We need a small round two-wheel robot chassis for schools and for beginners in maze contests. They buy it bare and add their own controller, motor driver and battery. Plan on 5,000 a year. It has to turn on the spot inside a 135 mm circle. As sold it should stay under 50 mm high, to fit the kit box, and under 120 g. It carries 0.25 kg of the user's gear. On 6 V and fully loaded I want 0.4 to 0.7 m/s: slower is dull, and faster gets away from beginners' code. Maze floors are panels pushed together, so it must drive over joints with a 1 mm step. Indoor use, dry.

Students grab the wheels, so each wheel and its mounting must take 0.071 N m. A worn motor has to be swappable with just a screwdriver. The usual driver gives each motor 6 V and up to 0.5 A, through leads that end in two-pin JST PH plugs, 2.0 mm pitch. Later we'll sell an optical sensor that counts wheel movement, so give it something to read at least every 15 mm of travel. Controllers go on M3 standoffs. From the board's corner, the UNO's holes are at 13.97/2.54, 15.24/50.8, 66.04/7.62 and 66.04/35.56 mm; the MEGA adds 90.17/50.8 and 96.52/2.54. The RoMeo's holes, from its first one, are at 0/0, 64.9/0, 1.2/-69.3 and 58.1/-78.6.

We have 3D printers, a laser cutter, a small mill and lathe, and benches for soldering and assembly. Outside we can call on sheet metal, die casting, turned parts, plastic and rubber moulders, circuit-board houses, and the usual catalogues for motors, bearings and fasteners.

The designer's answer:

I size everything at the brief's limits: 0.12 kg of chassis and 0.25 kg of payload, so 0.37 kg or 3.6 N. Cruising takes little. If drag is 5% of the weight, each wheel needs 3.6 × 0.05 × 21 / 2 = 1.9 mN m on a 42 mm tyre. Climbing a 1 mm joint is the hard case. The edge meets the tyre √(21² − 20²) = 6.4 mm ahead of the axle, so each wheel needs 3.6 × 6.4 / 2 = 11.5 mN m for a moment.

**Turning in a 135 mm circle, on floors that are not flat**

The axle goes through the centre of a round plate. With the axle 20 mm off centre, one caster would do, but a 128 mm plate would then sweep 2 × (64 + 20) = 168 mm. On the centre line it sweeps its own 128 mm. The wheels stand in closed slots, so no tyre sticks out. A 122 mm plate would hold the longest controller, the MEGA, whose corners reach 58 mm from the centre, and the casters, which reach 59.5 mm, but its rim would narrow to 2.2 mm at the slots' corners. At 128 mm the rim keeps 2.2 + 3 = 5.2 mm there.

A central axle needs support at both ends. Two casters set hard on the floor would fail at the first joint: with one ball 1 mm up, the chassis stands on its two balls and the tyres hang 0.5 mm in the air. Sprung casters would cure that, but add parts and a spring rate that suits only one payload. Instead I let the balls float. With the plate level, each 12 mm ball hangs 0.5 mm above the floor and can rise 0.6 mm to its seat. The chassis rocks until one ball is seated, 1.1 mm over 51.7 mm, or 1.2 degrees. The other ball can then stand on a 2.2 mm step with both tyres still down.

This stack sets the wheel size. Clearance 0.5, ball 12, lift 0.6 and cup floor 1.3 put the plate's underside at 14.4 mm. The 1.6 mm plate and half of a 10 mm high motor bring the axle to 21 mm, hence 42 mm wheels. An 8 mm ball would allow a lower chassis, but it meets a 1 mm edge at 41 degrees, where the 12 mm ball meets it at 34.

**Drive**

The common plastic hobby gearmotors weigh about 30 g each. Two of them, with plate, wheels and casters, come to some 137 g. An N20 gearmotor weighs 9.5 g, and two fit end to end across the plate. With a 13,000 rpm motor, 30:1 gives 0.95 m/s and 100:1 gives 0.29, both outside the window. At 50:1 the wheel turns at 260 rpm, or 0.57 m/s unloaded and about 0.54 loaded. Stall torque is 38 mN m against the 11.5 needed at a joint. With a friction of 0.8 the tyre slips at 3.6 / 2 × 0.8 × 21 = 30 mN m, so on the floor the motor should spin its wheel before it stalls. Stall current is 0.36 A, within the driver's 0.5 A. I take 10 mN m as the lasting torque, an estimate.

The gearbox reaches into the hub, so the tyre's middle lies only 4.8 mm beyond the gearbox face and the shaft needs no outer bearing.

**Holding a motor that has no feet**

The gearbox has two M1.6 holes in its front face. An angle plate there would have to fit in the 1.2 mm between gearbox and hub boss, or push the wheel outward. I clamp the motor flat on the plate instead, under a moulded ABS saddle. To resist 0.071 N m about the axle, the clamp needs 0.071 / 0.0033 = 22 N, taking half the can's 6.6 mm wide flat as the lever. Four crush ribs, flattened 0.2 mm against the can's shoulders, should give 50 to 70 N. A fin drops between two gearbox plates and stops the motor sliding along its axis. Two pegs off the bracket's middle set it square and allow one way round only. Brass inserts take the M2 screws, because motors will be changed.

The wheel is an ABS hub with a stretched-on rubber tyre. Its D bore carries the torque on the shaft's flat, and two crush ribs take out the play. Twelve teeth on the inner side give the sensor a mark every 132 / 12 = 11 mm; eight would give 16.5, too coarse.

**Plate and casters**

The plate is FR4, 1.6 mm thick, drilled and routed by a board house. It weighs about 29 g and insulates under loose student wiring; aluminium of that thickness would weigh 41 g and short it. No mould is needed, so a hole pattern can change between batches. Its narrowest section, through the slots beside the motors, keeps about 23 mm of material between the wheel slots and sees at most 3.6 × 52 = 187 N mm, or 19 MPa, which is small for FR4. It takes the UNO both ways round, the MEGA and the RoMeo. More M3 holes fill the free areas, and there are two square windows, a centre hole and smaller slots.

The caster cups are acetal, which slides well on steel and bears the strain as the ball snaps in, about 2.4%. Two slits let the jaws open. The lips are formed through windows in the cup's floor, which keeps the mould free of slides.

At 10,000 of each a year, hubs, brackets and cups pay for small injection moulds. The tyres are pressed in two plates round a loose mandrel. Motors, balls, screws, inserts and sockets are bought.

**Wiring, assembly and motor changes**

A 1 mm board soldered to each motor's tabs carries a PH socket that opens upward, and 100 nF against brush noise (not drawn). It stands 18 mm above the plate and the tyres 26 mm, so controllers need 30 mm standoffs to clear the plugs and, with the wide RoMeo, the tyres. The chassis has no leads of its own.

The wheel must go on its shaft before the drive meets the plate, since the slot leaves only 2.3 mm outside the tyre. Board, wheel and bracket go on the motor, the drive is lowered from above, and two screws come up from below. Each caster, with its ball snapped in, takes two thread-forming screws from above. That makes eight screws. With the user's controller off, a drive lifts out after two.

**Against the brief**

- 135 mm circle: met, 128 mm.
- 50 mm height: met, 42 mm.
- 120 g: about 104 g by estimate, to be weighed.
- 0.25 kg payload: met on plate stress, 19 MPa where FR4 bears over 300 in bending, and on drive torque, 11.5 mN m at a joint against 38.
- 0.4 to 0.7 m/s: about 0.54 loaded by estimate, to be tested.
- 1 mm joints: 2.2 mm of relief at nominal sizes. If part heights stray 0.5 mm the wrong way, 2 × (0.5 + 0.6 − 0.5) = 1.2 mm is left. With seats 0.2 mm shallower it would be only 0.8 mm, and a full joint could strand it. The price is a 1.3 mm cup floor and a nod of 2.4 degrees. To be tested, with those heights gauged and the payload off centre.
- 0.071 N m: to be tested. The clamp has margin on paper when new, at least 50 N against 22. But ABS creeps, so the force left after months in a warm classroom must be measured; if it nears 22 N, the bracket needs a stiffer, glass-filled plastic. The tyre's grip on the hub is nearer, at about 0.1 N m. The last gear tooth sees 28 N, or 28 / (1.65 × 0.2 × 0.3) = 280 MPa, in case-hardened steel.
- 6 V, 0.5 A and PH plugs: met, 0.36 A.
- A mark every 15 mm: met, 11 mm.
- Controller patterns: met, on 30 mm standoffs.
- Motor change by screwdriver: to be tested. Spare motors must be sold with their board soldered on, the wheel has to come off and go on by hand, and the bracket's crushed ribs must still grip a second motor.

I accept some weak spots. The casters are unsprung, so a ramp steeper than about 2.4 degrees lifts the tyres at its foot, and the chassis can nod 2.4 degrees, from one ball to the other, when it brakes. The plate's rim I don't accept yet. Outside each wheel slot it narrows to 5.2 mm at the slot's corners, and a 3 mm hole halfway along leaves a web of only 2.4 mm beside the slot. If a hard knock cracked it there, it would leave sharp glass fibre where students grab the wheels, so a knock test must show that it holds. If it doesn't, that hole must go and the plate must grow, within the 135 mm circle. The gearbox is open to dust. Pushing a wheel on takes about 50 N, and the gearbox's middle plate, which bears it, is good for perhaps 100 N; both need a test.

design.py (build123d, millimetres) builds the pieces and their assembly, and ends with product, the parts list, where each made piece names the folder of its shop programs. Its other words: bodies: what moves as one, the first standing still; joins: how the copies of a body hold; joints: a tree, each at 0 in the pose drawn; couples: gears, screws, belts and cables; rolls: how it runs on the floor; cables: drawn only; order: each copy with the way it comes from, and how far; show: about six seconds of the product at work; along: threaded on before the wire is fixed; carries: the load of its use; yearly: how many are made in a year; spec: the ratings, loads, sizes and flows of such a product; drives: what moves each axis; tools: tool points with their payload.

FILE: design.py
"""Round two-wheel robot chassis: a circuit-board plate, two N20 gearmotors with their wheels, and two ball casters."""
import math

from build123d import *


DRAFT = 1
LIGHT_DRAFT = 0.75
ON_BASE = (Align.CENTER, Align.CENTER, Align.MIN)
UNDER_TOP = (Align.CENTER, Align.CENTER, Align.MAX)
BEHIND = (Align.CENTER, Align.MAX, Align.MIN)

# Tyre
TYRE_D, TYRE_W = 42, 19
TYRE_X = 42.8
TREAD_R, CROWN_DROP, SHOULDER_R = 20.8, 1.5, 3.2
TYRE_MOUTH_R, TYRE_EDGE_R, TYRE_MOUTH_DRAFT = 13.5, 0.6, 5
RIDGE_W, PIP_D, PIP_ROOT_D = 0.6, 1.1, 1.4
GROOVES, GROOVE_FLOOR_R, GROOVE_W, GROOVE_FLARE = 20, 19.1, 1.6, 15
GROOVE_WAVE, GROOVE_REACH = 0.8, 8.5
TREAD_TURN = {"right": 4, "left": 0}
TYRE_GRIP = 0.4  # its stretch on the hub's radius
# The tyre is drawn as moulded; the hub swells it by some tenths, and the load flattens it again where it stands

# Hub; z = 0 is the tyre's middle
HUB_FACE, FACE_RECESS_R, FACE_RECESS = 6.5, 11, 0.2
RIM_R, RIM_CROWN, RIM_WALL, RIM_EDGE_R = 18.2, 2, 1.6, 1  # crown in degrees; inside the tyre
WEB_T, ROOT_R, RIB_ROOT_R = 2.1, 0.5, 0.4
RING_R, RING_WALL = 12.3, 1.7
HUB_TEETH, TOOTH_W, TOOTH_H, TOOTH_TIP, TOOTH_EDGE_R = 12, 3, 4.2, -9.9, 0.6
BOSS_D = 7.4
HUB_RIBS, HUB_RIB_T, HUB_RIB_END = 6, 1.2, -2
SLIT_W, SLIT_REACH = 1, 7.5
BORE_PLAY, BORE_LEAD, BOSS_GAP = 0.08, 0.4, 0.2  # the bore's round has play and its flat bears
BORE_LEDGE = 0.4  # the shaft's tip stops on it
BORE_RIB_R, BORE_RIB_L, BORE_RIB_CRUSH, BORE_RIB_SPREAD = 0.5, 3, 0.15, 90  # two V-shaped crush ribs press the shaft on the bore's flat

# N20 gearmotor; z = 0 is the gearbox's front face, x runs across the round sides, y across the flats
MOTOR_W, MOTOR_H, MOTOR_L, GEARBOX_L = 12, 10, 24, 9
GEARBOX_X = 38
SHAFT_D, SHAFT_FLAT, SHAFT_L, FLAT_FROM = 3, 2.5, 9.27, 1
GEAR_PLATE_T, MIDDLE_PLATE_T, MIDDLE_PLATE_Z, GEAR_PLATE_R = 0.8, 0.6, -5.7, 0.8
POST_D, POST_TENON_D, POST_AT = 2.4, 1.4, (4.3, 3.3)
FACE_SCREW_D, FACE_SCREW_PITCH, FACE_SCREW_HEAD = 1.6, 9, (2.4, 0.6)
OUTPUT_BUSH_D, OUTPUT_BUSH_Z = 4, (-1.1, 0.6)
RUN, END_PLAY = 0.04, 0.05
FINE, COARSE, TOOTH_SHIFT, PRESSURE_ANGLE, BACKLASH = 0.15, 0.2, 0.35, 20, 0.02  # modules and tooth form
MESHES = [(FINE, 12, 32), (FINE, 11, 33), (COARSE, 10, 25), (COARSE, 10, 25)]  # module, pinion, wheel: 50 to 1
PIN_D, PIN_SHOULDER_D, GEAR_HUB_D, TAIL_D, GEAR_SEAT_D = 0.8, 1.2, 1.4, 1, 2.2
FIRST_PIN_ANGLE, SECOND_PIN_ANGLE = -35, 145
MOTOR_PINION_Z, FIRST_WHEEL_Z, FIRST_PINION_TOP = (-7.6, -6.1), (-7.3, -6.3), -4.1
SECOND_WHEEL_TOP, THIRD_WHEEL_Z, OUTPUT_GEAR_Z = -4.2, (-4, -3), (-2.8, -1.15)
NOTCH_W = 2.6  # the first gear's pinion passes the middle plate here
CAN_WALL, CAN_FRONT_T, CAN_EDGE_R, CAN_NOSE_D = 0.5, 0.8, 0.5, 4
CAN_KEY, CAN_STAKE = (1.6, 1.5), (2.4, 1.1)
CAN_DENT, CAN_DENT_X, CAN_DENT_Z = (0.6, 5, 0.15), 1.8, -16
CAP_T, CAP_BOSS_D, CAP_BOSS_H = 1, 4.6, 1.1
CAP_SPIGOT_L, CAP_WALL = 1.8, 0.7
TAB_X, TAB_T, TAB_W, TAB_L, TAB_EYE_D = 4.2, 0.3, 1.6, 2, 0.7
ROTOR_SHAFT_D, ROTOR_BUSH_D, ROTOR_BUSH_L = 1, 2.8, 1.5
POLES, CORE_D, CORE_HUB_D, POLE_W, SHOE_T, SHOE_GAP, CORE_Z = 3, 7, 2.2, 1.2, 0.45, 1.1, (-18.7, -11.8)
COIL_R, COIL_T = (1.15, 2.6), 0.85
COMMUTATOR_D, COMMUTATOR_TOP, COMMUTATOR_GAP, RISER = 1.5, -19.95, 0.1, (3.4, 0.4)
COMMUTATOR_TURN = 30  # from a pole to a gap: each coil is switched as its pole faces a magnet's middle
BRUSH_T, BRUSH_W, BRUSH_PRESS, BRUSH_OVER = 0.08, 1.2, 0.2, 0.6  # the leaf is drawn unbent
AIR_GAP, MAGNET_W, MAGNET_Z = 0.25, 6.4, (-19.5, -11)

# Motor board, in the gearmotor's x and y
BOARD_T, BOARD_NECK_W, BOARD_TOP, BOARD_BOTTOM, BOARD_CORNER_R = 1, 8.6, 13.1, -4.6, 0.5
BOARD_HOLE_D, TAB_SLOT = 4.9, (0.7, 2)
# JST PH side-entry header S2B-PH-SM4-TB, which takes a PHR-2 plug
SOCKET_W, SOCKET_H, SOCKET_L, SOCKET_PITCH, SOCKET_MOUTH_Y = 7.9, 5.5, 6, 2, 12.4
SOCKET_WING, SOCKET_ROOM, SOCKET_FLOOR = (0.8, 1.6, 3.4), (5.9, 4.9, 3.4), 0.6
SOCKET_KEYWAY, SOCKET_NOTCH, SOCKET_WINDOW, SOCKET_WINDOW_X = (3.2, 0.8), (0.8, 1.2), (0.9, 3.6, 0.7), 2.5
CONTACT_T, CONTACT_Z, CONTACT_SETBACK, CONTACT_TAIL = 0.5, 2.3, 1.4, 2.6
ANCHOR, ANCHOR_RECESS_L = (0.55, 1.8, 1.2), 0.8

# Motor bracket
BRACKET_X, BRACKET_L, BRACKET_W, BRACKET_H, BRACKET_EDGE_R, BRACKET_END_R = 25.5, 14.1, 14.7, 11.5, 1, 0.3
END_DRAFT = 2.5  # the mould's halves shut on each other at the open ends
EAR_W, EAR_T, EAR_EDGE_R, EAR_ROOT_R, BRACKET_PITCH = 8.3, 3.5, 0.6, 0.5, 18
POCKET_PLAY, POCKET_R = 0.2, 2
POCKET_FRONT_R, STEP_GAP, ROOF_GAP, POCKET_LEAD = 0.8, 0.4, 0.15, 0.4  # the roof stands clear of the motor
# V-shaped crush ribs on the can's round sides: degrees above its axis, how much of the crest the can flattens, angle of the V
GRIP_RIB = (4, 0.1, 60)  # holds the bracket on the motor until the screws are in
CLAMP_RIB = (40, 0.2, 45)  # clamps the motor on the plate; it pushes into the corner, which pulls roof and walls and hardly bends them
CRUSH_RIB_X, CRUSH_RIB_H = (-5, 2), 1.5
KEY_W, KEY_H, KEY_LEAD, KEY_PLAY = 0.9, 1.1, 0.5, 0.15  # a fin between the gearbox's rear and middle plates, clear of the gears either way up
PEG_AT, PEG_L, PEG_PLAY, PEG_LEAD = (2.9, 8), 1.3, 0.15, 0.3  # two pegs set the bracket on the plate, one way round only
INSERT_D, INSERT_L = 3, 3.5  # the insert is drawn at the root of its knurl
HOLE_LEAD = 0.3  # at the mouths for inserts and thread-forming screws

# Caster; z = 0 is the ball's centre
CASTER_Y, CASTER_PITCH = 51.7, 16.5
BALL_D, BALL_PLAY = 12, 0.15
# With the plate level each ball hangs clear of the floor, and can lift to its seat:
# the chassis rocks 1.2 degrees each way, and the tyres stay loaded over a 2 mm step
BALL_CLEAR, BALL_LIFT = 0.5, 0.6
CUP_D, CUP_MOUTH, CUP_EDGE_R = 15.6, -3.7, 0.6
CUP_FLOOR_T, SEAT_D, SEAT_H = 1.3, 4.4, 0.4
CUP_SLIT_W, CUP_SLIT_TOP, CUP_SLIT_R = 4.6, 4.5, 0.6
LIP_BARB, LIP_W, LIP_CREST_Z, LIP_ROOT_Z = 0.35, 4.4, (-2.4, -2.1), -0.7
WINDOW_X, WINDOW_RELIEF, SHUT_OFF = 3.6, 0.05, 3  # the lips are moulded through these windows
LUG_W, LUG_H, LUG_END_R, LUG_ROOT_R, PILOT_D, PILOT_L = 4.8, 8, 1.8, 0.5, 1.6, 7

# Screws: diameter, length, head diameter, head height, length and diameter of the point
BRACKET_SCREW = (2, 10, 4, 1.6, 0.24, 1.5)
CASTER_SCREW = (2, 8, 3.8, 1.66, 1.6, 0.4)
RECESS_W, RECESS_D, RECESS_DEPTH = 0.5, 2.2, 1.1

# Plate
PLATE_D, PLATE_T, CUTOUT_R = 128, 1.6, 1
CENTRE_HOLE_D, M2_HOLE_D, M3_HOLE_D, CONTROLLER_HOLE_D = 6, 2.2, 3.2, 3.4
RIM_HOLE_D, RIM_HOLE_R = 3, 58.5
PEG_HOLE_D = 1.6  # under the brackets' ears
WHEEL_SLOT, WHEEL_SLOT_X = (22.6, 45), 43.3
WINDOW, WINDOW_Y = (10.4, 10.4), 22.8
MOTOR_SLOT, MOTOR_SLOT_AT = (17.2, 5), (11.9, 8.9)
CASTER_SLOT, CASTER_SLOT_AT = (8.3, 5.1), (16.4, 49.9)
ROW_X, ROW_FROM, ROW_PITCH, ROW_HOLES = 19.5, 15.5, 7, 4
FOURFOLD_HOLES = [(13.2, 4), (42, 32.7)]
PAIRED_HOLES = [(37.2, 42.9), (24.6, 51), (37.5, -41.6), (25.5, -50.7)]
# Arduino UNO and MEGA mounting holes, along and across the controller from its corner
UNO_HOLES = [(13.97, 2.54), (15.24, 50.8), (66.04, 7.62), (66.04, 35.56)]
MEGA_HOLES = UNO_HOLES + [(90.17, 50.8), (96.52, 2.54)]
CONTROLLER_X, UNO_Y, MEGA_Y = 27.1, -43.5, -50.5
CENTRED_UNO_HOLES = [(14, 25.4), (29.3, -25.1), (14, -20), (29.1, 30.5)]  # each with its mirror image
ROMEO_HOLES = [(-29.6, 37.3), (35.3, 37.3), (-28.4, -32), (28.5, -41.3)]

# Sizes that follow from those above
AXLE_Z = TYRE_D / 2
PLATE_TOP = AXLE_Z - MOTOR_H / 2
PLATE_Z = PLATE_TOP - PLATE_T
BALL_Z = BALL_CLEAR + BALL_D / 2
CUP_TOP = PLATE_Z - BALL_Z
BOSS_END = GEARBOX_X + FLAT_FROM + BOSS_GAP - TYRE_X
SHAFT_END = GEARBOX_X + SHAFT_L - TYRE_X
REAR_PLATE_TOP = -GEARBOX_L + GEAR_PLATE_T
MIDDLE_PLATE_TOP = MIDDLE_PLATE_Z + MIDDLE_PLATE_T
CAN_BACK = -MOTOR_L + CAP_T
CAN_FLOOR = -GEARBOX_L - CAN_FRONT_T
STEP_X = GEARBOX_X - GEARBOX_L - STEP_GAP - BRACKET_X
KEY_X = GEARBOX_X + REAR_PLATE_TOP + KEY_PLAY - BRACKET_X
POCKET_H = MOTOR_H + ROOF_GAP


def tan(degrees):
    return math.tan(math.radians(degrees))


def polar(radius, degrees):
    return radius * math.cos(math.radians(degrees)), radius * math.sin(math.radians(degrees))


def mirrored(points):
    return [(side * x, y) for x, y in points for side in (1, -1)]


def fourfold(points):
    return mirrored([(x, side * y) for x, y in points for side in (1, -1)])


def centre_distance(mesh):
    module, pinion, wheel = mesh
    return module * (pinion + wheel) / 2


FIRST_PIN = polar(centre_distance(MESHES[0]), FIRST_PIN_ANGLE)
SECOND_PIN = polar(centre_distance(MESHES[2]), SECOND_PIN_ANGLE)
MESH_ANGLES = [FIRST_PIN_ANGLE, FIRST_PIN_ANGLE + 180, SECOND_PIN_ANGLE, SECOND_PIN_ANGLE + 180]  # from each pinion to its wheel
POSTS = [POST_AT, (-POST_AT[0], -POST_AT[1])]
FACE_SCREWS = mirrored([(FACE_SCREW_PITCH / 2, 0)])
CONTACTS = mirrored([(SOCKET_PITCH / 2, 0)])
ANCHORS = mirrored([((SOCKET_W - ANCHOR[0]) / 2, 0)])
BRACKET_SCREWS = fourfold([(BRACKET_X, BRACKET_PITCH / 2)])
CASTER_SCREWS = fourfold([(CASTER_PITCH / 2, CASTER_Y)])


def plate_holes():
    """The plate's round holes as {diameter: centres}."""
    uno = [(CONTROLLER_X - across, UNO_Y + along) for along, across in UNO_HOLES]
    mega = [(CONTROLLER_X - across, MEGA_Y + along) for along, across in MEGA_HOLES]
    controllers = uno + [(-x, -y) for x, y in uno] + mega + mirrored(CENTRED_UNO_HOLES) + ROMEO_HOLES
    rows = fourfold([(ROW_X, ROW_FROM + k * ROW_PITCH) for k in range(ROW_HOLES)])
    free_rows = [hole for hole in rows if all(math.dist(hole, other) > M3_HOLE_D for other in controllers)]
    return {
        CENTRE_HOLE_D: [(0, 0)],
        CONTROLLER_HOLE_D: controllers,
        M3_HOLE_D: free_rows + fourfold(FOURFOLD_HOLES) + mirrored(PAIRED_HOLES),
        RIM_HOLE_D: [polar(RIM_HOLE_R, angle) for angle in range(0, 360, 90)],
        M2_HOLE_D: BRACKET_SCREWS + CASTER_SCREWS,
        PEG_HOLE_D: fourfold([(BRACKET_X + PEG_AT[0], PEG_AT[1])]),
    }


def plate_outline():
    """The routed shape: the disc with its slots and windows."""
    with BuildSketch() as outline:
        Circle(PLATE_D / 2)
        for size, centres in (
            (WHEEL_SLOT, mirrored([(WHEEL_SLOT_X, 0)])),
            (WINDOW, [(0, WINDOW_Y), (0, -WINDOW_Y)]),
            (MOTOR_SLOT, fourfold([MOTOR_SLOT_AT])),
            (CASTER_SLOT, fourfold([CASTER_SLOT_AT])),
        ):
            with Locations(*centres):
                RectangleRounded(*size, CUTOUT_R, mode=Mode.SUBTRACT)
    return outline.sketch


def make_plate():
    outline = plate_outline()
    with BuildPart() as plate:
        extrude(outline, amount=PLATE_T)
        for diameter, centres in plate_holes().items():
            with Locations(*centres):
                Hole(diameter / 2)
    return plate.part


def board_outline():
    """Round like the motor's end cap below, with a neck for the socket above and a hole for the cap's boss."""
    with BuildSketch() as outline:
        Circle(MOTOR_W / 2)
        Rectangle(BOARD_NECK_W, BOARD_TOP, align=(Align.CENTER, Align.MIN))
        with Locations((0, BOARD_BOTTOM)):
            Rectangle(MOTOR_W, MOTOR_W, align=(Align.CENTER, Align.MAX), mode=Mode.SUBTRACT)
        fillet(outline.vertices().filter_by(lambda v: abs(v.Y) > 1), BOARD_CORNER_R)
        Circle(BOARD_HOLE_D / 2, mode=Mode.SUBTRACT)
    return outline.sketch


def make_motor_board():
    outline = board_outline()
    with BuildPart() as board:
        extrude(outline, amount=BOARD_T)
        with BuildSketch():
            with Locations(*mirrored([(TAB_X, 0)])):
                SlotOverall(TAB_SLOT[1], TAB_SLOT[0], rotation=90)
        extrude(amount=BOARD_T, mode=Mode.SUBTRACT)
    return board.part


def make_socket_contact():
    """A square pin, cranked down to its solder tail behind the housing."""
    with BuildPart() as contact:
        with Locations((0, -CONTACT_SETBACK, CONTACT_Z - CONTACT_T / 2)):
            Box(CONTACT_T, SOCKET_L - CONTACT_SETBACK, CONTACT_T, align=BEHIND)
        with Locations((0, -SOCKET_L)):
            Box(CONTACT_T, CONTACT_T, CONTACT_Z + CONTACT_T / 2, align=BEHIND)
            Box(CONTACT_T, CONTACT_TAIL, CONTACT_T, align=BEHIND)
    return contact.part


def make_socket_anchor():
    with BuildPart() as anchor:
        Box(*ANCHOR, align=BEHIND)
    return anchor.part


def make_socket():
    """Lies on z = 0, its mouth at y = 0 and facing +y."""
    room_top = SOCKET_FLOOR + SOCKET_ROOM[2]
    contact, anchor = make_socket_contact(), make_socket_anchor()
    with BuildPart() as socket:
        Box(SOCKET_W, SOCKET_L, SOCKET_H, align=BEHIND)
        with Locations(*mirrored([((SOCKET_W - SOCKET_WING[0]) / 2, -SOCKET_L)])):
            Box(*SOCKET_WING, align=BEHIND)
        with Locations((0, 0, SOCKET_FLOOR)):
            Box(*SOCKET_ROOM, align=BEHIND, mode=Mode.SUBTRACT)
        with Locations((0, 0, room_top)):
            Box(SOCKET_KEYWAY[0], SOCKET_ROOM[1], SOCKET_KEYWAY[1], align=BEHIND, mode=Mode.SUBTRACT)
        with Locations((0, 0, room_top - SOCKET_NOTCH[0])):
            Box(SOCKET_W, SOCKET_NOTCH[1], SOCKET_NOTCH[0], align=BEHIND, mode=Mode.SUBTRACT)
        with Locations(Pos(0, SOCKET_WINDOW[1] - SOCKET_L, SOCKET_H - SOCKET_WINDOW[2])):
            with Locations(*mirrored([(SOCKET_WINDOW_X, 0)])):
                Box(*SOCKET_WINDOW, align=BEHIND, mode=Mode.SUBTRACT)
        with Locations(*CONTACTS):
            add(contact, mode=Mode.SUBTRACT)
        with Locations(*ANCHORS):
            add(anchor, mode=Mode.SUBTRACT)
            Box(ANCHOR[0], ANCHOR_RECESS_L, room_top, align=BEHIND, mode=Mode.SUBTRACT)
    return socket.part


def pocket_section(corner_r):
    """The bracket's pocket, open toward the plate, with a lead-in at its mouth."""
    half = (MOTOR_W + POCKET_PLAY) / 2
    foot = half + POCKET_H * tan(LIGHT_DRAFT)
    side = [(foot + POCKET_LEAD, 0), (foot, POCKET_LEAD), (half, POCKET_H)]
    with BuildSketch() as section:
        Polygon(*side, *[(-y, z) for y, z in reversed(side)], align=None)
        fillet(section.vertices().group_by(Axis.Y)[-1], corner_r)
    return section.sketch


def bracket_pocket():
    """Round-cornered over the can and square over the gearbox."""
    can_room, gearbox_room = pocket_section(POCKET_R), pocket_section(POCKET_FRONT_R)
    step = Plane.YZ.offset(STEP_X)
    with BuildPart() as pocket:
        extrude(step * can_room, amount=-BRACKET_L)
        extrude(step * gearbox_room, amount=BRACKET_L)
    return pocket.part


def bracket_saddle():
    with BuildPart() as saddle:
        with BuildSketch():
            Rectangle(BRACKET_L, BRACKET_W)
        with BuildSketch(Plane.XY.offset(BRACKET_H)):
            Rectangle(BRACKET_L - 2 * BRACKET_H * tan(END_DRAFT), BRACKET_W - 2 * BRACKET_H * tan(DRAFT))
        loft(ruled=True)
        fillet(saddle.edges().group_by(Axis.Z)[-1].filter_by(Axis.X), BRACKET_EDGE_R)
        fillet(saddle.edges().group_by(Axis.Z)[-1].filter_by(Axis.Y), BRACKET_END_R)
    return saddle.part


def crush_ribs():
    """Their crests are tangents to the can, set in by the crush; they run out in the pocket's walls and roof."""
    pocket = bracket_pocket()
    with BuildPart() as ribs:
        for angle, crush, vee in (GRIP_RIB, CLAMP_RIB):
            flank = CRUSH_RIB_H * tan(vee / 2)
            for y, z in mirrored([polar(1, angle)]):
                with BuildSketch(Plane((0, 0, MOTOR_H / 2), x_dir=(0, y, z), z_dir=(0, z, -y))):
                    with Locations(*[(MOTOR_W / 2 - crush, x) for x in CRUSH_RIB_X]):
                        Polygon((0, 0), (CRUSH_RIB_H, -flank), (CRUSH_RIB_H, flank), align=None)
                extrude(amount=MOTOR_H / 2, both=True)
        add(pocket, mode=Mode.INTERSECT)
    return ribs.part


def make_bracket():
    """Stands on z = 0; the gearbox is toward +x."""
    saddle, pocket, ribs = bracket_saddle(), bracket_pocket(), crush_ribs()
    with BuildPart() as bracket:
        with BuildSketch():
            SlotCenterToCenter(BRACKET_PITCH, EAR_W, rotation=90)
        extrude(amount=EAR_T, taper=DRAFT)
        fillet(bracket.edges().group_by(Axis.Z)[-1], EAR_EDGE_R)
        add(saddle)
        fillet(bracket.edges(Select.NEW).filter_by_position(Axis.Z, EAR_T / 4, EAR_T + 0.01), EAR_ROOT_R)
        add(pocket, mode=Mode.SUBTRACT)
        add(ribs)
        # The key, which ends flush with the saddle and has a lead-in at both ends
        with BuildSketch(Plane.XZ) as key:
            tip = MOTOR_H - KEY_H
            Polygon((KEY_X, POCKET_H), (KEY_X, tip), *[(BRACKET_L / 2 - z * tan(END_DRAFT), z) for z in (tip, POCKET_H)], align=None)
            chamfer(key.vertices().group_by(Axis.Y)[0], KEY_LEAD)
        extrude(amount=KEY_W / 2, both=True)
        with GridLocations(0, BRACKET_PITCH, 1, 2):
            Hole(INSERT_D / 2)
        chamfer(bracket.edges(Select.LAST).group_by(Axis.Z)[0], HOLE_LEAD)
        # The pegs
        with BuildSketch():
            with Locations((PEG_AT[0], 0)):
                with GridLocations(0, 2 * PEG_AT[1], 1, 2):
                    Circle((PEG_HOLE_D - PEG_PLAY) / 2)
        extrude(amount=-PEG_L, taper=DRAFT)
        chamfer(bracket.edges().group_by(Axis.Z)[0], PEG_LEAD)
    return bracket.part


def d_section(diameter, over_flat):
    """A round with one flat, toward +y."""
    with BuildSketch() as section:
        Circle(diameter / 2)
        with Locations((0, over_flat - diameter / 2)):
            Rectangle(diameter, diameter, align=(Align.CENTER, Align.MIN), mode=Mode.SUBTRACT)
    return section.sketch


def rim_radius(z):
    """The hub's rim falls away on both sides of its middle, which centres the tyre and gives the draft."""
    return RIM_R - abs(z) * tan(RIM_CROWN)


def make_hub():
    web = HUB_FACE - WEB_T
    lean = lambda z: (web - z) * tan(LIGHT_DRAFT)
    rim_inside, ring_inside, ring_outside = rim_radius(HUB_FACE) - RIM_WALL, RING_R - RING_WALL / 2, RING_R + RING_WALL / 2
    bore = d_section(SHAFT_D + BORE_PLAY, SHAFT_FLAT + BORE_PLAY / 2)
    mouth = d_section(SHAFT_D - 2 * BORE_LEDGE, SHAFT_FLAT - 2 * BORE_LEDGE)
    with BuildPart() as hub:
        with BuildSketch(Plane.XZ) as section:
            Polygon(
                (0, BOSS_END), (BOSS_D / 2, BOSS_END), (BOSS_D / 2 + lean(BOSS_END), web),
                (ring_inside - lean(TOOTH_TIP), web), (ring_inside, TOOTH_TIP), (ring_outside, TOOTH_TIP), (ring_outside + lean(TOOTH_TIP), web),
                (rim_inside, web), (rim_inside + lean(-HUB_FACE), -HUB_FACE), (rim_radius(HUB_FACE), -HUB_FACE), (RIM_R, 0), (rim_radius(HUB_FACE), HUB_FACE),
                (FACE_RECESS_R + FACE_RECESS, HUB_FACE), (FACE_RECESS_R, HUB_FACE - FACE_RECESS), (0, HUB_FACE - FACE_RECESS), align=None)
            fillet(section.vertices().filter_by(lambda v: abs(v.Y - web) < 0.01), ROOT_R)
            fillet(section.vertices().group_by(Axis.X)[-2], RIM_EDGE_R)
        revolve(axis=Axis.Z)
        # Encoder teeth
        with BuildSketch(Plane.XY.offset(TOOTH_TIP)):
            with PolarLocations(RING_R, HUB_TEETH, 180 / HUB_TEETH):
                Rectangle(2 * RING_WALL, 2 * math.pi * RING_R / HUB_TEETH - TOOTH_W)
        extrude(amount=TOOTH_H, taper=DRAFT, mode=Mode.SUBTRACT)
        fillet(hub.edges().group_by(Axis.Z)[0], TOOTH_EDGE_R)
        # Ribs
        rib_from, rib_to = (SHAFT_D + BOSS_D) / 4, rim_inside + RIM_WALL / 2
        with BuildSketch(Plane.XY.offset(web)):
            with PolarLocations((rib_from + rib_to) / 2, HUB_RIBS):
                Rectangle(rib_to - rib_from, HUB_RIB_T)
        extrude(amount=HUB_RIB_END - web, taper=LIGHT_DRAFT)
        fillet(hub.edges(Select.NEW), RIB_ROOT_R)
        # Bore for the N20 gearmotor's 3 mm D shaft, with its lead-in, ledge and crush ribs, and the slit that runs out from it
        extrude(Plane.XY.offset(BOSS_END) * bore, amount=SHAFT_END - BOSS_END, mode=Mode.SUBTRACT)
        chamfer(hub.edges(Select.LAST).group_by(Axis.Z)[0], BORE_LEAD)
        extrude(Plane.XY.offset(SHAFT_END) * mouth, amount=HUB_FACE - SHAFT_END, mode=Mode.SUBTRACT)
        with BuildPart() as crush_ribs:
            with BuildSketch(Plane.XY.offset(SHAFT_END)):
                with PolarLocations(SHAFT_D / 2 - BORE_RIB_CRUSH + BORE_RIB_R, 2, -90 - BORE_RIB_SPREAD / 2, BORE_RIB_SPREAD, endpoint=True):
                    RegularPolygon(BORE_RIB_R, 4)
            extrude(amount=-BORE_RIB_L)
            chamfer(crush_ribs.edges().group_by(Axis.Z)[0], BORE_RIB_CRUSH)
        with BuildSketch(Plane.XY.offset(HUB_FACE)):
            Rectangle(SLIT_W, SLIT_REACH, align=(Align.CENTER, Align.MAX))
        extrude(amount=BOSS_END - HUB_FACE, taper=-LIGHT_DRAFT, mode=Mode.SUBTRACT)
    return hub.part


def groove_outline(width):
    """An S-shaped band across the tread: x runs round the tyre, y along the axle."""
    reach = GROOVE_REACH
    wave = lambda x: [(x, -reach), (x - GROOVE_WAVE, -reach / 2), (x, 0), (x + GROOVE_WAVE, reach / 2), (x, reach)]
    with BuildSketch() as band:
        with BuildLine():
            for side in (wave(-width / 2), wave(width / 2)):
                ThreePointArc(*side[:3])
                ThreePointArc(*side[2:])
            for end in (-reach, reach):
                Line((-width / 2, end), (width / 2, end))
        make_face()
    return band.sketch


def make_tyre():
    """A shell that is stretched over the hub."""
    half = TYRE_W / 2
    depth = TYRE_D / 2 - GROOVE_FLOOR_R
    floor, top = groove_outline(GROOVE_W), groove_outline(GROOVE_W + 2 * depth * tan(GROOVE_FLARE))
    groove = loft([Plane.YZ.offset(GROOVE_FLOOR_R) * floor, Plane.YZ.offset(TYRE_D / 2) * top], ruled=True)
    with BuildPart() as tyre:
        with BuildSketch(Plane.XZ) as section:
            with BuildLine():
                mouth = TYRE_MOUTH_R + (half - HUB_FACE) * tan(TYRE_MOUTH_DRAFT)
                inside = [(rim_radius(HUB_FACE) - TYRE_GRIP, HUB_FACE), (TYRE_MOUTH_R, HUB_FACE), (mouth, half), (TREAD_R - CROWN_DROP, half)]
                Polyline(*[(r, -z) for r, z in reversed(inside)], (RIM_R - TYRE_GRIP, 0), *inside)
                ThreePointArc((TREAD_R - CROWN_DROP, half), (TREAD_R, 0), (TREAD_R - CROWN_DROP, -half))
            make_face()
            walls = lambda: section.vertices().filter_by(lambda v: abs(v.Y) > half - 0.01).group_by(Axis.X)
            fillet(walls()[-1], SHOULDER_R)
            fillet(walls()[0], TYRE_EDGE_R)
            fillet(section.vertices().filter_by(lambda v: abs(abs(v.Y) - HUB_FACE) < 0.01).group_by(Axis.X)[1], RIM_EDGE_R)
        revolve(axis=Axis.Z)
        with PolarLocations(0, GROOVES):
            add(groove, mode=Mode.SUBTRACT)
        # The ridge round the middle, where the mould parts
        with BuildSketch(Plane.XZ):
            Polygon((GROOVE_FLOOR_R - RIDGE_W, -RIDGE_W), (TYRE_D / 2, -RIDGE_W / 3), (TYRE_D / 2, RIDGE_W / 3), (GROOVE_FLOOR_R - RIDGE_W, RIDGE_W), align=None)
        revolve(axis=Axis.Z)
        # A pip wherever the ridge crosses a groove
        with PolarLocations(TREAD_R, GROOVES):
            with Locations(Rot(0, 90, 0)):
                Cone(PIP_ROOT_D / 2, PIP_D / 2, depth, align=UNDER_TOP)
    return tyre.part


def cup_bore(z):
    return BALL_D / 2 + BALL_PLAY - z * tan(LIGHT_DRAFT)


def lip_wedge():
    """The slice of the cup in which its two lips and their windows lie."""
    with BuildPart() as wedge:
        with BuildSketch(Plane.XY.offset(CUP_MOUTH)):
            Rectangle(CUP_D, LIP_W)
        extrude(amount=CUP_TOP - CUP_MOUTH, taper=-SHUT_OFF)
    return wedge.part


def lip_windows():
    """The room above each lip, open through the cup's floor."""
    crest, root = BALL_D / 2 - LIP_BARB, cup_bore(LIP_ROOT_Z) + WINDOW_RELIEF
    wedge = lip_wedge()
    with BuildPart() as windows:
        with BuildSketch(Plane.XZ):
            Polygon((crest, LIP_CREST_Z[1]), (root, LIP_ROOT_Z), (root + (CUP_TOP - LIP_ROOT_Z) * tan(LIGHT_DRAFT), CUP_TOP), (WINDOW_X, CUP_TOP), align=None)
        revolve(axis=Axis.Z)
        add(wedge, mode=Mode.INTERSECT)
    return windows.part


def make_caster_housing():
    floor, crest, slit_l = CUP_TOP - CUP_FLOOR_T, BALL_D / 2 - LIP_BARB, CUP_SLIT_TOP - CUP_MOUTH
    wedge, windows = lip_wedge(), lip_windows()
    with BuildPart() as housing:
        with BuildSketch(Plane.XY.offset(CUP_TOP)):
            Circle(CUP_D / 2)
        extrude(amount=CUP_MOUTH - CUP_TOP, taper=DRAFT)
        fillet(housing.edges().group_by(Axis.Z)[0], CUP_EDGE_R)
        with BuildPart() as lugs:
            with BuildSketch(Plane.XY.offset(CUP_TOP)):
                SlotCenterToCenter(CASTER_PITCH, LUG_W)
            extrude(amount=-LUG_H, taper=DRAFT)
            fillet(lugs.edges().group_by(Axis.Z)[0], LUG_END_R)
        fillet(housing.edges(Select.NEW).filter_by(lambda e: e.center().Z < CUP_TOP - 0.01), LUG_ROOT_R)
        # The bore, and in its floor the seat that the ball bears on
        with BuildSketch(Plane.XZ) as bore:
            Polygon((0, CUP_MOUTH), (cup_bore(CUP_MOUTH), CUP_MOUTH), (cup_bore(floor), floor), (SEAT_D / 2 + SEAT_H, floor), (SEAT_D / 2, floor - SEAT_H), (0, floor - SEAT_H), align=None)
            fillet(bore.vertices().group_by(Axis.Y)[-1], CUP_EDGE_R)
            with Locations((0, BALL_LIFT)):
                Circle(BALL_D / 2)
            split(bisect_by=Plane.YZ)
        revolve(axis=Axis.Z, mode=Mode.SUBTRACT)
        # Two lips that keep the ball, with a lead-in
        with BuildPart():
            with BuildSketch(Plane.XZ):
                back = cup_bore(CUP_MOUTH) + WINDOW_RELIEF
                Polygon((back, CUP_MOUTH + WINDOW_RELIEF), (back, LIP_ROOT_Z), (crest, LIP_ROOT_Z), (crest, LIP_CREST_Z[0]), align=None)
            revolve(axis=Axis.Z)
            add(wedge, mode=Mode.INTERSECT)
        add(windows, mode=Mode.SUBTRACT)
        # Slits that let the jaws spring
        with BuildSketch(*[Plane.XZ.rotated((0, 0, turn)).offset(SEAT_D) for turn in (0, 180)]) as slit:
            with Locations((0, CUP_SLIT_TOP)):
                Trapezoid(CUP_SLIT_W + 2 * slit_l * tan(DRAFT), slit_l, 90 - DRAFT, align=(Align.CENTER, Align.MAX))
            fillet(slit.vertices().group_by(Axis.Y)[-1], CUP_SLIT_R)
        extrude(amount=CUP_D / 2, mode=Mode.SUBTRACT)
        with Locations(Pos(0, 0, CUP_TOP)):
            with GridLocations(CASTER_PITCH, 0, 2, 1):
                CounterSinkHole(PILOT_D / 2, PILOT_D / 2 + HOLE_LEAD, PILOT_L, 90)
    return housing.part


def make_caster_ball():
    with BuildPart() as ball:
        Sphere(BALL_D / 2)
    return ball.part


def pan_screw(diameter, length, head_d, head_h, point_l, point_d):
    with BuildPart() as screw:
        with BuildSketch(Plane.XZ) as section:
            Polygon((0, -length), (point_d / 2, -length), (diameter / 2, point_l - length), (diameter / 2, 0), (head_d / 2, 0), (head_d / 2, head_h), (0, head_h), align=None)
            fillet(section.vertices().group_by(Axis.Y)[-1].sort_by(Axis.X)[-1], head_h / 2)
        revolve(axis=Axis.Z)
        for plane in (Plane.XZ, Plane.YZ):
            with BuildSketch(plane):
                Polygon((-RECESS_W / 2, head_h - RECESS_DEPTH), (RECESS_W / 2, head_h - RECESS_DEPTH), (RECESS_D / 2, head_h), (-RECESS_D / 2, head_h), align=None)
            extrude(amount=RECESS_W / 2, both=True, mode=Mode.SUBTRACT)
    return screw.part


def make_bracket_screw():
    return pan_screw(*BRACKET_SCREW)


def make_caster_screw():
    return pan_screw(*CASTER_SCREW)


def sleeve(outside_d, bore_d, z0, z1):
    with BuildPart() as tube:
        with BuildSketch(Plane.XY.offset(z0)):
            Circle(outside_d / 2)
            Circle(bore_d / 2, mode=Mode.SUBTRACT)
        extrude(amount=z1 - z0)
    return tube.part


def make_insert():
    return sleeve(INSERT_D, BRACKET_SCREW[0], -INSERT_L, 0)


# The parts of the bought gearmotor


def can_section(inset=0.0):
    with BuildSketch() as section:
        Circle(MOTOR_W / 2 - inset)
        Rectangle(MOTOR_W, MOTOR_H - 2 * inset, mode=Mode.INTERSECT)
    return section.sketch


def cap_keys():
    """The end cap's key in the upper flat, and its lugs at the sides, where the can is staked."""
    outside, inside = Plane.XY.offset(CAN_BACK) * can_section(), Plane.XY.offset(CAN_BACK) * can_section(CAN_WALL)
    with BuildPart() as keys:
        with Locations((0, 0, CAN_BACK)):
            Box(CAN_KEY[0], MOTOR_H, CAN_KEY[1], align=(Align.CENTER, Align.MIN, Align.MIN))
            Box(2 * MOTOR_W, *CAN_STAKE, align=ON_BASE)
        extrude(outside, amount=CAP_SPIGOT_L, mode=Mode.INTERSECT)
        extrude(inside, amount=CAP_SPIGOT_L, mode=Mode.SUBTRACT)
    return keys.part


def make_motor_can():
    outside, inside, keys = can_section(), can_section(CAN_WALL), cap_keys()
    with BuildPart() as can:
        extrude(Plane.XY.offset(CAN_BACK) * outside, amount=-GEARBOX_L - CAN_BACK)
        fillet(can.edges().group_by(Axis.Z)[-1], CAN_EDGE_R)
        extrude(Plane.XY.offset(CAN_BACK) * inside, amount=CAN_FLOOR - CAN_BACK, mode=Mode.SUBTRACT)
        with Locations((0, 0, -GEARBOX_L)):
            Cylinder(CAN_NOSE_D / 2, GEAR_PLATE_T, align=ON_BASE)
            Hole(ROTOR_BUSH_D / 2)
            with Locations(*FACE_SCREWS):
                Hole(FACE_SCREW_D / 2)
        add(keys, mode=Mode.SUBTRACT)
        for side in (1, -1):
            with BuildSketch(Plane.XZ.offset(side * MOTOR_H / 2)):
                with Locations(*mirrored([(CAN_DENT_X, CAN_DENT_Z)])):
                    SlotOverall(CAN_DENT[1], CAN_DENT[0], rotation=90)
            extrude(amount=CAN_DENT[2], both=True, mode=Mode.SUBTRACT)
    return can.part


def make_end_cap():
    outside, spigot, room, keys = can_section(), can_section(CAN_WALL), can_section(CAN_WALL + CAP_WALL), cap_keys()
    with BuildPart() as cap:
        extrude(Plane.XY.offset(-MOTOR_L) * outside, amount=CAP_T)
        extrude(Plane.XY.offset(CAN_BACK) * spigot, amount=CAP_SPIGOT_L)
        extrude(Plane.XY.offset(CAN_BACK) * room, amount=CAP_SPIGOT_L, mode=Mode.SUBTRACT)
        add(keys)
        with Locations((0, 0, -MOTOR_L)):
            Cylinder(CAP_BOSS_D / 2, CAP_BOSS_H, align=UNDER_TOP)
        with Locations((0, 0, CAN_BACK)):
            CounterBoreHole(COMMUTATOR_D / 2, ROTOR_BUSH_D / 2, ROTOR_BUSH_L)
            with Locations(*mirrored([(TAB_X, 0)])):
                Box(TAB_T, TAB_W, CAP_T, align=UNDER_TOP, mode=Mode.SUBTRACT)
    return cap.part


def make_brush():
    """A solder tab through the end cap, and its leaf, which presses on the commutator."""
    tip, top = -MOTOR_L - TAB_L, CAN_BACK + CAP_SPIGOT_L
    with BuildPart() as brush:
        with BuildSketch(Plane.YZ.offset(TAB_X)) as tab:
            with Locations((0, tip)):
                Rectangle(TAB_W, top - tip, align=(Align.CENTER, Align.MIN))
            fillet(tab.vertices().group_by(Axis.Y)[0], TAB_EYE_D)
            with Locations((0, tip + TAB_W / 2)):
                Circle(TAB_EYE_D / 2, mode=Mode.SUBTRACT)
        extrude(amount=TAB_T / 2, both=True)
        with Locations((TAB_X, COMMUTATOR_D / 2 - BRUSH_PRESS, top)):
            Box(TAB_X + BRUSH_OVER, BRUSH_T, BRUSH_W, align=(Align.MAX, Align.MIN, Align.MAX))
    return brush.part


def make_magnet():
    inside = can_section(CAN_WALL)
    with BuildPart() as magnet:
        with BuildSketch(Plane.XY.offset(MAGNET_Z[0])):
            add(inside)
            Circle(CORE_D / 2 + AIR_GAP, mode=Mode.SUBTRACT)
            Rectangle(MOTOR_W, MAGNET_W, align=(Align.MIN, Align.CENTER), mode=Mode.INTERSECT)
        extrude(amount=MAGNET_Z[1] - MAGNET_Z[0])
    return magnet.part


def make_rotor_bush():
    return sleeve(ROTOR_BUSH_D, ROTOR_SHAFT_D + RUN, 0, ROTOR_BUSH_L)


def make_armature():
    """The three-slot stack on its shaft, with a thrust collar at the front bush."""
    tail = CAN_BACK - ROTOR_BUSH_L
    with BuildPart() as armature:
        with BuildSketch(Plane.XY.offset(CORE_Z[0])):
            Circle(CORE_D / 2)
            Circle(CORE_D / 2 - SHOE_T, mode=Mode.SUBTRACT)
            with PolarLocations(CORE_D / 2, POLES, 180 / POLES):
                Rectangle(4 * SHOE_T, SHOE_GAP, mode=Mode.SUBTRACT)
            with PolarLocations(0, POLES):
                Rectangle((CORE_D - SHOE_T) / 2, POLE_W, align=(Align.MIN, Align.CENTER))
            Circle(CORE_HUB_D / 2)
        extrude(amount=CORE_Z[1] - CORE_Z[0])
        with Locations((0, 0, CORE_Z[1])):
            Cylinder(CORE_HUB_D / 2, CAN_FLOOR - END_PLAY - CORE_Z[1], align=ON_BASE)
        with Locations((0, 0, tail)):
            Cylinder(ROTOR_SHAFT_D / 2, MOTOR_PINION_Z[1] - tail, align=ON_BASE)
    return armature.part


def make_coil():
    length = CORE_Z[1] - CORE_Z[0]
    with BuildPart() as coil:
        with BuildSketch(Plane.YZ.offset(COIL_R[0])):
            with Locations((0, sum(CORE_Z) / 2)):
                RectangleRounded(POLE_W + 2 * COIL_T, length + 2 * COIL_T, COIL_T)
                Rectangle(POLE_W, length, mode=Mode.SUBTRACT)
        extrude(amount=COIL_R[1] - COIL_R[0])
    return coil.part


def make_commutator():
    back = CAN_BACK + END_PLAY
    with BuildPart() as commutator:
        with BuildSketch(Plane.XY.offset(back)):
            Circle(COMMUTATOR_D / 2)
            with PolarLocations(COMMUTATOR_D / 2, POLES, COMMUTATOR_TURN):
                Rectangle(2 * COMMUTATOR_GAP, COMMUTATOR_GAP, mode=Mode.SUBTRACT)
        extrude(amount=COMMUTATOR_TOP - back)
        with Locations((0, 0, COMMUTATOR_TOP)):
            Cylinder(RISER[0] / 2, RISER[1], align=ON_BASE)
            Hole(ROTOR_SHAFT_D / 2)
    return commutator.part


def involute_teeth(module, teeth, shift, turn):
    """A spur gear's outline, with the middle of one tooth at the angle turn."""
    pitch_r = module * teeth / 2
    base_r = pitch_r * math.cos(math.radians(PRESSURE_ANGLE))
    root_r, tip_r = pitch_r - (1.25 - shift) * module, pitch_r + (1 + shift) * module
    unwound = lambda r: math.sqrt((r / base_r) ** 2 - 1) - math.acos(base_r / r) if r > base_r else 0
    thickness = module * (math.pi / 2 + 2 * shift * tan(PRESSURE_ANGLE)) - BACKLASH / 2
    half = lambda r: math.degrees(thickness / (2 * pitch_r) + unwound(pitch_r) - unwound(r))
    radii = (root_r, (root_r + tip_r) / 2, tip_r)
    with BuildSketch() as outline:
        with BuildLine():
            for k in range(teeth):
                middle, following = turn + k * 360 / teeth, turn + (k + 1) * 360 / teeth
                ThreePointArc(*[polar(r, middle - half(r)) for r in radii])
                Line(polar(tip_r, middle - half(tip_r)), polar(tip_r, middle + half(tip_r)))
                ThreePointArc(*[polar(r, middle + half(r)) for r in radii])
                Line(polar(root_r, middle + half(root_r)), polar(root_r, following - half(root_r)))
        make_face()
    return outline.sketch


def pinion_teeth(mesh, z):
    module, teeth, _ = MESHES[mesh]
    return Plane.XY.offset(z) * involute_teeth(module, teeth, TOOTH_SHIFT, MESH_ANGLES[mesh])


def wheel_teeth(mesh, z):
    module, _, teeth = MESHES[mesh]
    return Plane.XY.offset(z) * involute_teeth(module, teeth, -TOOTH_SHIFT, MESH_ANGLES[mesh] + 180 + 180 / teeth)


def plain_gear(teeth, z, bore):
    with BuildPart() as gear:
        extrude(teeth, amount=z[1] - z[0], dir=(0, 0, 1))
        with Locations((0, 0, z[1])):
            Hole(bore / 2)
    return gear.part


def compound_gear(mesh, foot, wheel_z, top, bore):
    """The wheel of one mesh with the pinion of the next."""
    wheel, pinion = wheel_teeth(mesh, wheel_z[0]), pinion_teeth(mesh + 1, wheel_z[1])
    with BuildPart() as gear:
        extrude(wheel, amount=wheel_z[1] - wheel_z[0], dir=(0, 0, 1))
        extrude(pinion, amount=top - wheel_z[1], dir=(0, 0, 1))
        with Locations((0, 0, foot)):
            Cylinder(GEAR_HUB_D / 2, wheel_z[1] - foot, align=ON_BASE)
            Hole(bore / 2)
    return gear.part


def make_motor_pinion():
    return plain_gear(pinion_teeth(0, MOTOR_PINION_Z[0]), MOTOR_PINION_Z, ROTOR_SHAFT_D)


def make_first_gear():
    return compound_gear(0, REAR_PLATE_TOP + END_PLAY, FIRST_WHEEL_Z, FIRST_PINION_TOP, PIN_D + RUN)


def make_second_gear():
    foot = MIDDLE_PLATE_TOP + END_PLAY
    return compound_gear(1, foot, (foot, SECOND_WHEEL_TOP), OUTPUT_GEAR_Z[0] - END_PLAY, TAIL_D + RUN)


def make_third_gear():
    return compound_gear(2, MIDDLE_PLATE_TOP + END_PLAY, THIRD_WHEEL_Z, -GEAR_PLATE_T - END_PLAY, PIN_D + RUN)


def make_output_gear():
    return plain_gear(wheel_teeth(3, OUTPUT_GEAR_Z[0]), OUTPUT_GEAR_Z, GEAR_SEAT_D)


def make_output_shaft():
    with BuildPart() as shaft:
        with BuildSketch(Plane.XZ) as section:
            Polygon(
                (0, MIDDLE_PLATE_Z), (TAIL_D / 2, MIDDLE_PLATE_Z), (TAIL_D / 2, OUTPUT_GEAR_Z[0]), (GEAR_SEAT_D / 2, OUTPUT_GEAR_Z[0]),
                (GEAR_SEAT_D / 2, OUTPUT_GEAR_Z[1]), (SHAFT_D / 2, OUTPUT_GEAR_Z[1]), (SHAFT_D / 2, SHAFT_L), (0, SHAFT_L), align=None)
            chamfer(section.vertices().group_by(Axis.Y)[-1].sort_by(Axis.X)[-1], BORE_LEAD / 2)
        revolve(axis=Axis.Z)
        with Locations((0, SHAFT_FLAT - SHAFT_D / 2, FLAT_FROM)):
            Box(SHAFT_D, SHAFT_D, SHAFT_L, align=(Align.CENTER, Align.MIN, Align.MIN), mode=Mode.SUBTRACT)
    return shaft.part


def make_output_bush():
    return sleeve(OUTPUT_BUSH_D, SHAFT_D + RUN, *OUTPUT_BUSH_Z)


def gear_plate(z, thickness, holes, notch=None):
    with BuildPart() as plate:
        with BuildSketch(Plane.XY.offset(z)):
            RectangleRounded(MOTOR_W, MOTOR_H, GEAR_PLATE_R)
            for diameter, centres in holes:
                with Locations(*centres):
                    Circle(diameter / 2, mode=Mode.SUBTRACT)
            if notch:
                with Locations((notch[0], notch[1] - MOTOR_H / 2)):
                    SlotCenterToCenter(MOTOR_H, NOTCH_W, rotation=90, mode=Mode.SUBTRACT)
        extrude(amount=thickness)
    return plate.part


def make_rear_plate():
    return gear_plate(-GEARBOX_L, GEAR_PLATE_T, [(CAN_NOSE_D, [(0, 0)]), (POST_TENON_D, POSTS), (PIN_D, [FIRST_PIN]), (FACE_SCREW_D, FACE_SCREWS)])


def make_middle_plate():
    return gear_plate(MIDDLE_PLATE_Z, MIDDLE_PLATE_T, [(TAIL_D + RUN, [(0, 0)]), (POST_D, POSTS), (PIN_D, [SECOND_PIN])], notch=FIRST_PIN)


def make_front_plate():
    return gear_plate(-GEAR_PLATE_T, GEAR_PLATE_T, [(OUTPUT_BUSH_D, [(0, 0)]), (POST_TENON_D, POSTS), (PIN_D, [FIRST_PIN, SECOND_PIN]), (FACE_SCREW_D, FACE_SCREWS)])


def shouldered_pin(diameter, start, shoulder_d=None, shoulder_from=None):
    """A pin from start to the gearbox's front face; its shoulder ends under the front plate."""
    with BuildPart() as pin:
        Cylinder(diameter / 2, -start, align=UNDER_TOP)
        if shoulder_d:
            with Locations((0, 0, shoulder_from)):
                Cylinder(shoulder_d / 2, -GEAR_PLATE_T - shoulder_from, align=ON_BASE)
    return pin.part


def make_gearbox_post():
    return shouldered_pin(POST_TENON_D, -GEARBOX_L, POST_D, REAR_PLATE_TOP)


def make_long_pin():
    return shouldered_pin(PIN_D, -GEARBOX_L, PIN_SHOULDER_D, FIRST_PINION_TOP + END_PLAY)


def make_short_pin():
    return shouldered_pin(PIN_D, MIDDLE_PLATE_Z)


def make_gearbox_screw():
    with BuildPart() as screw:
        Cylinder(FACE_SCREW_D / 2, GEAR_PLATE_T + CAN_FRONT_T, align=UNDER_TOP)
        Cylinder(FACE_SCREW_HEAD[0] / 2, FACE_SCREW_HEAD[1], align=ON_BASE)
        with Locations((0, 0, FACE_SCREW_HEAD[1])):
            Box(RECESS_W, FACE_SCREW_HEAD[0], FACE_SCREW_HEAD[1], mode=Mode.SUBTRACT)
    return screw.part


SIDES = {"right": Rot(0, 0, 0), "left": Rot(0, 0, 180)}
DRIVES = [side * Location(Plane((GEARBOX_X, 0, AXLE_Z), x_dir=(0, 1, 0), z_dir=(1, 0, 0))) for side in SIDES.values()]
WHEELS = [drive * Pos(0, 0, TYRE_X - GEARBOX_X) for drive in DRIVES]
BOARDS = [drive * Pos(0, 0, -MOTOR_L) * Rot(0, 180, 0) for drive in DRIVES]
SOCKETS = [board * Pos(0, SOCKET_MOUTH_Y, BOARD_T) for board in BOARDS]
CASTERS = {"front": Pos(0, -CASTER_Y, BALL_Z), "rear": Pos(0, CASTER_Y, BALL_Z)}
FLAT_DOWN = Rot(0, 0, 180)
HALF_TURNS = [Rot(0, 0, 0), Rot(0, 0, 180)]


def copies(piece, places, within=(Pos(),)):
    return [place * spot * piece for place in places for spot in within]

if __name__ == "__main__":
    assembly = Compound(children=[
        Pos(0, 0, PLATE_Z) * make_plate(),  # Plate-1
        *copies(make_bracket(), SIDES.values(), [Pos(BRACKET_X, 0, PLATE_TOP)]),  # Motor bracket
        *copies(make_insert(), [Pos(x, y, PLATE_TOP + EAR_T) for x, y in BRACKET_SCREWS]),  # Insert
        *copies(make_bracket_screw(), [Pos(x, y, PLATE_Z) for x, y in BRACKET_SCREWS], [Rot(180, 0, 0)]),  # Bracket screw
        *copies(make_hub(), WHEELS, [FLAT_DOWN]),  # Hub
        *copies(make_tyre(), [wheel * Rot(0, 0, -TREAD_TURN[side]) for side, wheel in zip(SIDES, WHEELS)]),  # Tyre
        *copies(make_caster_housing(), CASTERS.values()),  # Caster housing
        *copies(make_caster_ball(), CASTERS.values()),  # Caster ball
        *copies(make_caster_screw(), [Pos(x, y, PLATE_TOP) for x, y in CASTER_SCREWS]),  # Caster screw
        *copies(make_motor_board(), BOARDS),  # Motor board
        *copies(make_socket(), SOCKETS),  # Socket
        *copies(make_socket_contact(), SOCKETS, [Pos(*at) for at in CONTACTS]),  # Socket contact
        *copies(make_socket_anchor(), SOCKETS, [Pos(*at) for at in ANCHORS]),  # Socket anchor
        *copies(make_motor_can(), DRIVES),  # Motor can
        *copies(make_end_cap(), DRIVES),  # End cap
        *copies(make_brush(), DRIVES, HALF_TURNS),  # Brush
        *copies(make_magnet(), DRIVES, HALF_TURNS),  # Magnet
        *copies(make_rotor_bush(), DRIVES, [Pos(0, 0, CAN_FLOOR), Pos(0, 0, CAN_BACK - ROTOR_BUSH_L)]),  # Rotor bush
        *copies(make_armature(), DRIVES),  # Armature
        *copies(make_coil(), DRIVES, PolarLocations(0, POLES).locations),  # Coil
        *copies(make_commutator(), DRIVES),  # Commutator
        *copies(make_motor_pinion(), DRIVES),  # Motor pinion
        *copies(make_rear_plate(), DRIVES),  # Gearbox rear plate
        *copies(make_middle_plate(), DRIVES),  # Gearbox middle plate
        *copies(make_front_plate(), DRIVES),  # Gearbox front plate
        *copies(make_gearbox_post(), DRIVES, [Pos(*at) for at in POSTS]),  # Gearbox post
        *copies(make_gearbox_screw(), DRIVES, [Pos(*at, REAR_PLATE_TOP) for at in FACE_SCREWS]),  # Gearbox screw
        *copies(make_long_pin(), DRIVES, [Pos(*FIRST_PIN)]),  # Long gear pin
        *copies(make_short_pin(), DRIVES, [Pos(*SECOND_PIN)]),  # Short gear pin
        *copies(make_first_gear(), DRIVES, [Pos(*FIRST_PIN)]),  # First gear
        *copies(make_second_gear(), DRIVES),  # Second gear
        *copies(make_third_gear(), DRIVES, [Pos(*SECOND_PIN)]),  # Third gear
        *copies(make_output_gear(), DRIVES),  # Output gear
        *copies(make_output_shaft(), DRIVES, [FLAT_DOWN]),  # Output shaft
        *copies(make_output_bush(), DRIVES),  # Output bush
    ])


GEARMOTOR = "N20 DC gearmotor 6 V 0.36 A 13000 rpm with 50:1 spur gearbox"
# Its parts: copies in one gearmotor, material, finish, grams each (9.5 g in all)
GEARMOTOR_PARTS = {
    "Motor can": (1, "steel DC01", "zinc steel", 2.4),
    "End cap": (1, "PA6", "black plastic", 0.17),
    "Brush": (2, "phosphor bronze", "tin", 0.02),
    "Magnet": (2, "ferrite", "dark grey plastic", 0.53),
    "Rotor bush": (2, "sintered bronze", "bronze", 0.05),
    "Armature": (1, "electrical steel M400-50A", "steel", 1.2),
    "Coil": (POLES, "copper", "copper", 0.17),
    "Commutator": (1, "copper", "copper", 0.04),
    "Motor pinion": (1, "brass C360", "brass", 0.02),
    "Gearbox rear plate": (1, "brass C260", "brass", 0.68),
    "Gearbox middle plate": (1, "brass C260", "brass", 0.5),
    "Gearbox front plate": (1, "brass C260", "brass", 0.68),
    "Gearbox post": (2, "brass C360", "brass", 0.3),
    "Gearbox screw": (2, "cold-heading steel C10C", "zinc steel", 0.04),
    "Long gear pin": (1, "stainless steel 420", "steel", 0.05),
    "Short gear pin": (1, "stainless steel 420", "steel", 0.02),
    "First gear": (1, "case-hardening steel 16MnCr5", "blackened steel", 0.17),
    "Second gear": (1, "case-hardening steel 16MnCr5", "blackened steel", 0.14),
    "Third gear": (1, "case-hardening steel 16MnCr5", "blackened steel", 0.19),
    "Output gear": (1, "case-hardening steel 16MnCr5", "blackened steel", 0.19),
    "Output shaft": (1, "stainless steel 420", "steel", 0.6),
    "Output bush": (1, "sintered bronze", "bronze", 0.06),
}
SOCKET = "JST PH power socket S2B-PH-SM4-TB, 2 pins, 100 V 2 A"
SOCKET_PARTS = {
    "Socket": (1, "PA6", "#efe2b8 plastic", 0.17),  # a high-temperature nylon that bears reflow
    "Socket contact": (2, "brass C260", "tin", 0.02),
    "Socket anchor": (2, "brass C260", "tin", 0.01),
}
WHEEL_RPM, STALL_TORQUE = 260, 0.038  # unloaded; N m
RUNNING_TORQUE = 0.01  # a quarter of the stall torque; an estimate
MOUNT_TORQUE = 0.071
PAYLOAD_KG = 0.25  # controller, driver and cells; an estimate


def of_drive(n, *pieces):
    """The copies of these pieces in drive n."""
    count = lambda piece: (GEARMOTOR_PARTS | SOCKET_PARTS).get(piece, (1,))[0]
    return [f"{piece}-{(n - 1) * count(piece) + k + 1}" for piece in pieces for k in range(count(piece))]


bodies, joints, couples, joins, drives, order = {"frame": ["Plate-1"]}, [], [], [], [], [{"put": ["Plate-1"]}]
for n, (side, drive) in enumerate(zip(SIDES, DRIVES), 1):
    out = 1 if side == "right" else -1
    inserts, screws = [f"Insert-{n}", f"Insert-{n + 2}"], [f"Bracket screw-{n}", f"Bracket screw-{n + 2}"]
    # The train from the rotor to the wheel: joint, axis, pieces; the first piece carries the teeth
    train = [
        (f"{side} rotor", (0, 0), ["Motor pinion", "Armature", "Coil", "Commutator"]),
        (f"{side} first gear", FIRST_PIN, ["First gear"]),
        (f"{side} second gear", (0, 0), ["Second gear"]),
        (f"{side} third gear", SECOND_PIN, ["Third gear"]),
        (f"{side} wheel", (0, 0), ["Output gear", "Output shaft", "Hub", "Tyre"]),
    ]
    for name, axis, pieces in reversed(train):
        bodies[name] = of_drive(n, *pieces)
        joints.append({"name": name, "type": "hinge", "on": "frame", "moves": name, "at": list((drive * Pos(*axis)).position), "axis": [-1, 0, 0]})
    for (_, pinion, wheel), fast, slow in reversed(list(zip(MESHES, train, train[1:]))):
        couples.append({"follows": fast[0], "drive": slow[0], "ratio": -wheel / pinion, "between": of_drive(n, fast[2][0], slow[2][0])})
    drives.append({"joint": f"{side} wheel", "by": of_drive(n, "Motor can", "Armature"), "rated": RUNNING_TORQUE, "peak": STALL_TORQUE, "speed": WHEEL_RPM * 6})
    # The gearmotor is held between bracket and plate by the two screws
    joins += [
        [f"Hub-{n}", f"Output shaft-{n}", "press"],
        [f"Tyre-{n}", f"Hub-{n}", "press"],  # stretched over the rim
        *[[f"Motor board-{n}", lead, "solder"] for lead in of_drive(n, "Brush", "Socket contact", "Socket anchor")],  # each brush by its tab
        *[[insert, f"Motor bracket-{n}", "press"] for insert in inserts],  # set with heat, which melts the ear into the knurl
    ]
    order += [
        {"group": f"{side} board", "steps": [{"put": [f"Motor board-{n}"]}, {"put": of_drive(n, *SOCKET_PARTS), "from": [-out, 0, 0], "travel": 10}]},
        {"group": f"{side} wheel", "steps": [{"put": [f"Hub-{n}"]}, {"put": [f"Tyre-{n}"], "from": [out, 0, 0], "travel": 25}]},
        {"group": f"{side} bracket", "steps": [{"put": [f"Motor bracket-{n}"]}, {"put": inserts, "from": [0, 0, -1], "travel": 15}]},
        {"group": f"{side} drive", "steps": [
            {"put": of_drive(n, *GEARMOTOR_PARTS)},
            {"put": [f"@{side} board"], "from": [-out, 0, 0], "travel": 10},
            {"put": [f"@{side} wheel"], "from": [out, 0, 0], "travel": 25},
            {"put": [f"@{side} bracket"], "from": [0, 0, 1], "travel": 30}]},
        {"put": [f"@{side} drive"], "from": [0, 0, 1], "travel": 45},
        {"put": screws, "from": [0, 0, -1], "travel": 15},
    ]
for n, (end, caster) in enumerate(CASTERS.items(), 1):
    bodies[f"{end} ball"] = [f"Caster ball-{n}"]
    joints.append({"name": f"{end} ball", "type": "ball", "on": "frame", "moves": f"{end} ball", "at": list(caster.position), "axis": [0, 0, 1]})
    joins.append([f"Caster ball-{n}", f"Caster housing-{n}", "snap"])
    order += [
        {"group": f"{end} caster", "steps": [{"put": [f"Caster housing-{n}"]}, {"put": [f"Caster ball-{n}"], "from": [0, 0, -1], "travel": 15}]},
        {"put": [f"@{end} caster"], "from": [0, 0, -1], "travel": 20},
        {"put": [f"Caster screw-{k}" for k, (_, y) in enumerate(CASTER_SCREWS, 1) if y * caster.position.Y > 0], "from": [0, 0, 1], "travel": 15},
    ]

product = {
    "name": "Round two-wheel robot chassis",
    "yearly": 5000,  # an estimate
    "pieces": {
        "Plate": {"folder": "plate", "material": "FR4", "finish": "#101410 plastic"},
        "Motor board": {"folder": "motor_board", "material": "FR4", "finish": "#101410 plastic"},
        "Motor bracket": {"folder": "motor_bracket", "material": "ABS", "finish": "white plastic"},
        "Hub": {"folder": "hub", "material": "ABS", "finish": "white plastic"},
        "Tyre": {"folder": "tyre", "material": "rubber NR", "finish": "black rubber"},
        "Caster housing": {"folder": "caster_housing", "material": "acetal (POM)", "finish": "white plastic"},
        "Caster ball": {"bought": "BALL 12", "finish": "chrome"},
        "Caster screw": {"bought": "TAPPING 2x8"},
        "Bracket screw": {"bought": "ISO7045 M2x10"},
        "Insert": {"bought": "INSERT M2x3.5"},
        **{
            name: {"bought": unit, "material": material, "finish": finish, "grams": grams}
            for unit, parts in ((GEARMOTOR, GEARMOTOR_PARTS), (SOCKET, SOCKET_PARTS))
            for name, (_, material, finish, grams) in parts.items()
        },
    },
    "bodies": bodies,
    "joins": joins,
    "joints": joints,
    "couples": couples,
    "drives": drives,
    "tools": [{"on": "Plate-1", "at": [0, 0, PLATE_TOP], "payload_kg": PAYLOAD_KG}],
    "carries": [{"on": ["Plate-1"], "newtons": round(PAYLOAD_KG * 9.81, 1)}],
    "rolls": {"along": [0, 1, 0], "wheels": [["right wheel", "Tyre-1"], ["left wheel", "Tyre-2"], ["front ball.lean", "Caster ball-1"], ["rear ball.lean", "Caster ball-2"]]},
    # One rail: 6 V, 0.72 A with both motors stalled, from the user's two-channel driver, whose battery switch is the stop.
    # Each motor (0.36 A stalled): driver channel, socket pins 1 and 2 (2 A), the motor board's tracks, the two tabs; 100 nF across them.
    # The chassis is sold without controller, cells, sensors or leads: its wiring ends at the two sockets.
    "cables": [],
    "order": order,
    "show": [
        {"move": {"roll": -130}, "seconds": 2},
        {"move": {"roll": 130}, "seconds": 2.5},
        {"move": {"roll": 0}, "seconds": 1.5},
    ],
    "spec": {
        "size": [PLATE_D, PLATE_D, TYRE_D],
        "grams": 104,
        "volts": 6,
        "loads": [{"joint": f"{side} wheel", "newton_metres": MOUNT_TORQUE} for side in SIDES],
    },
}
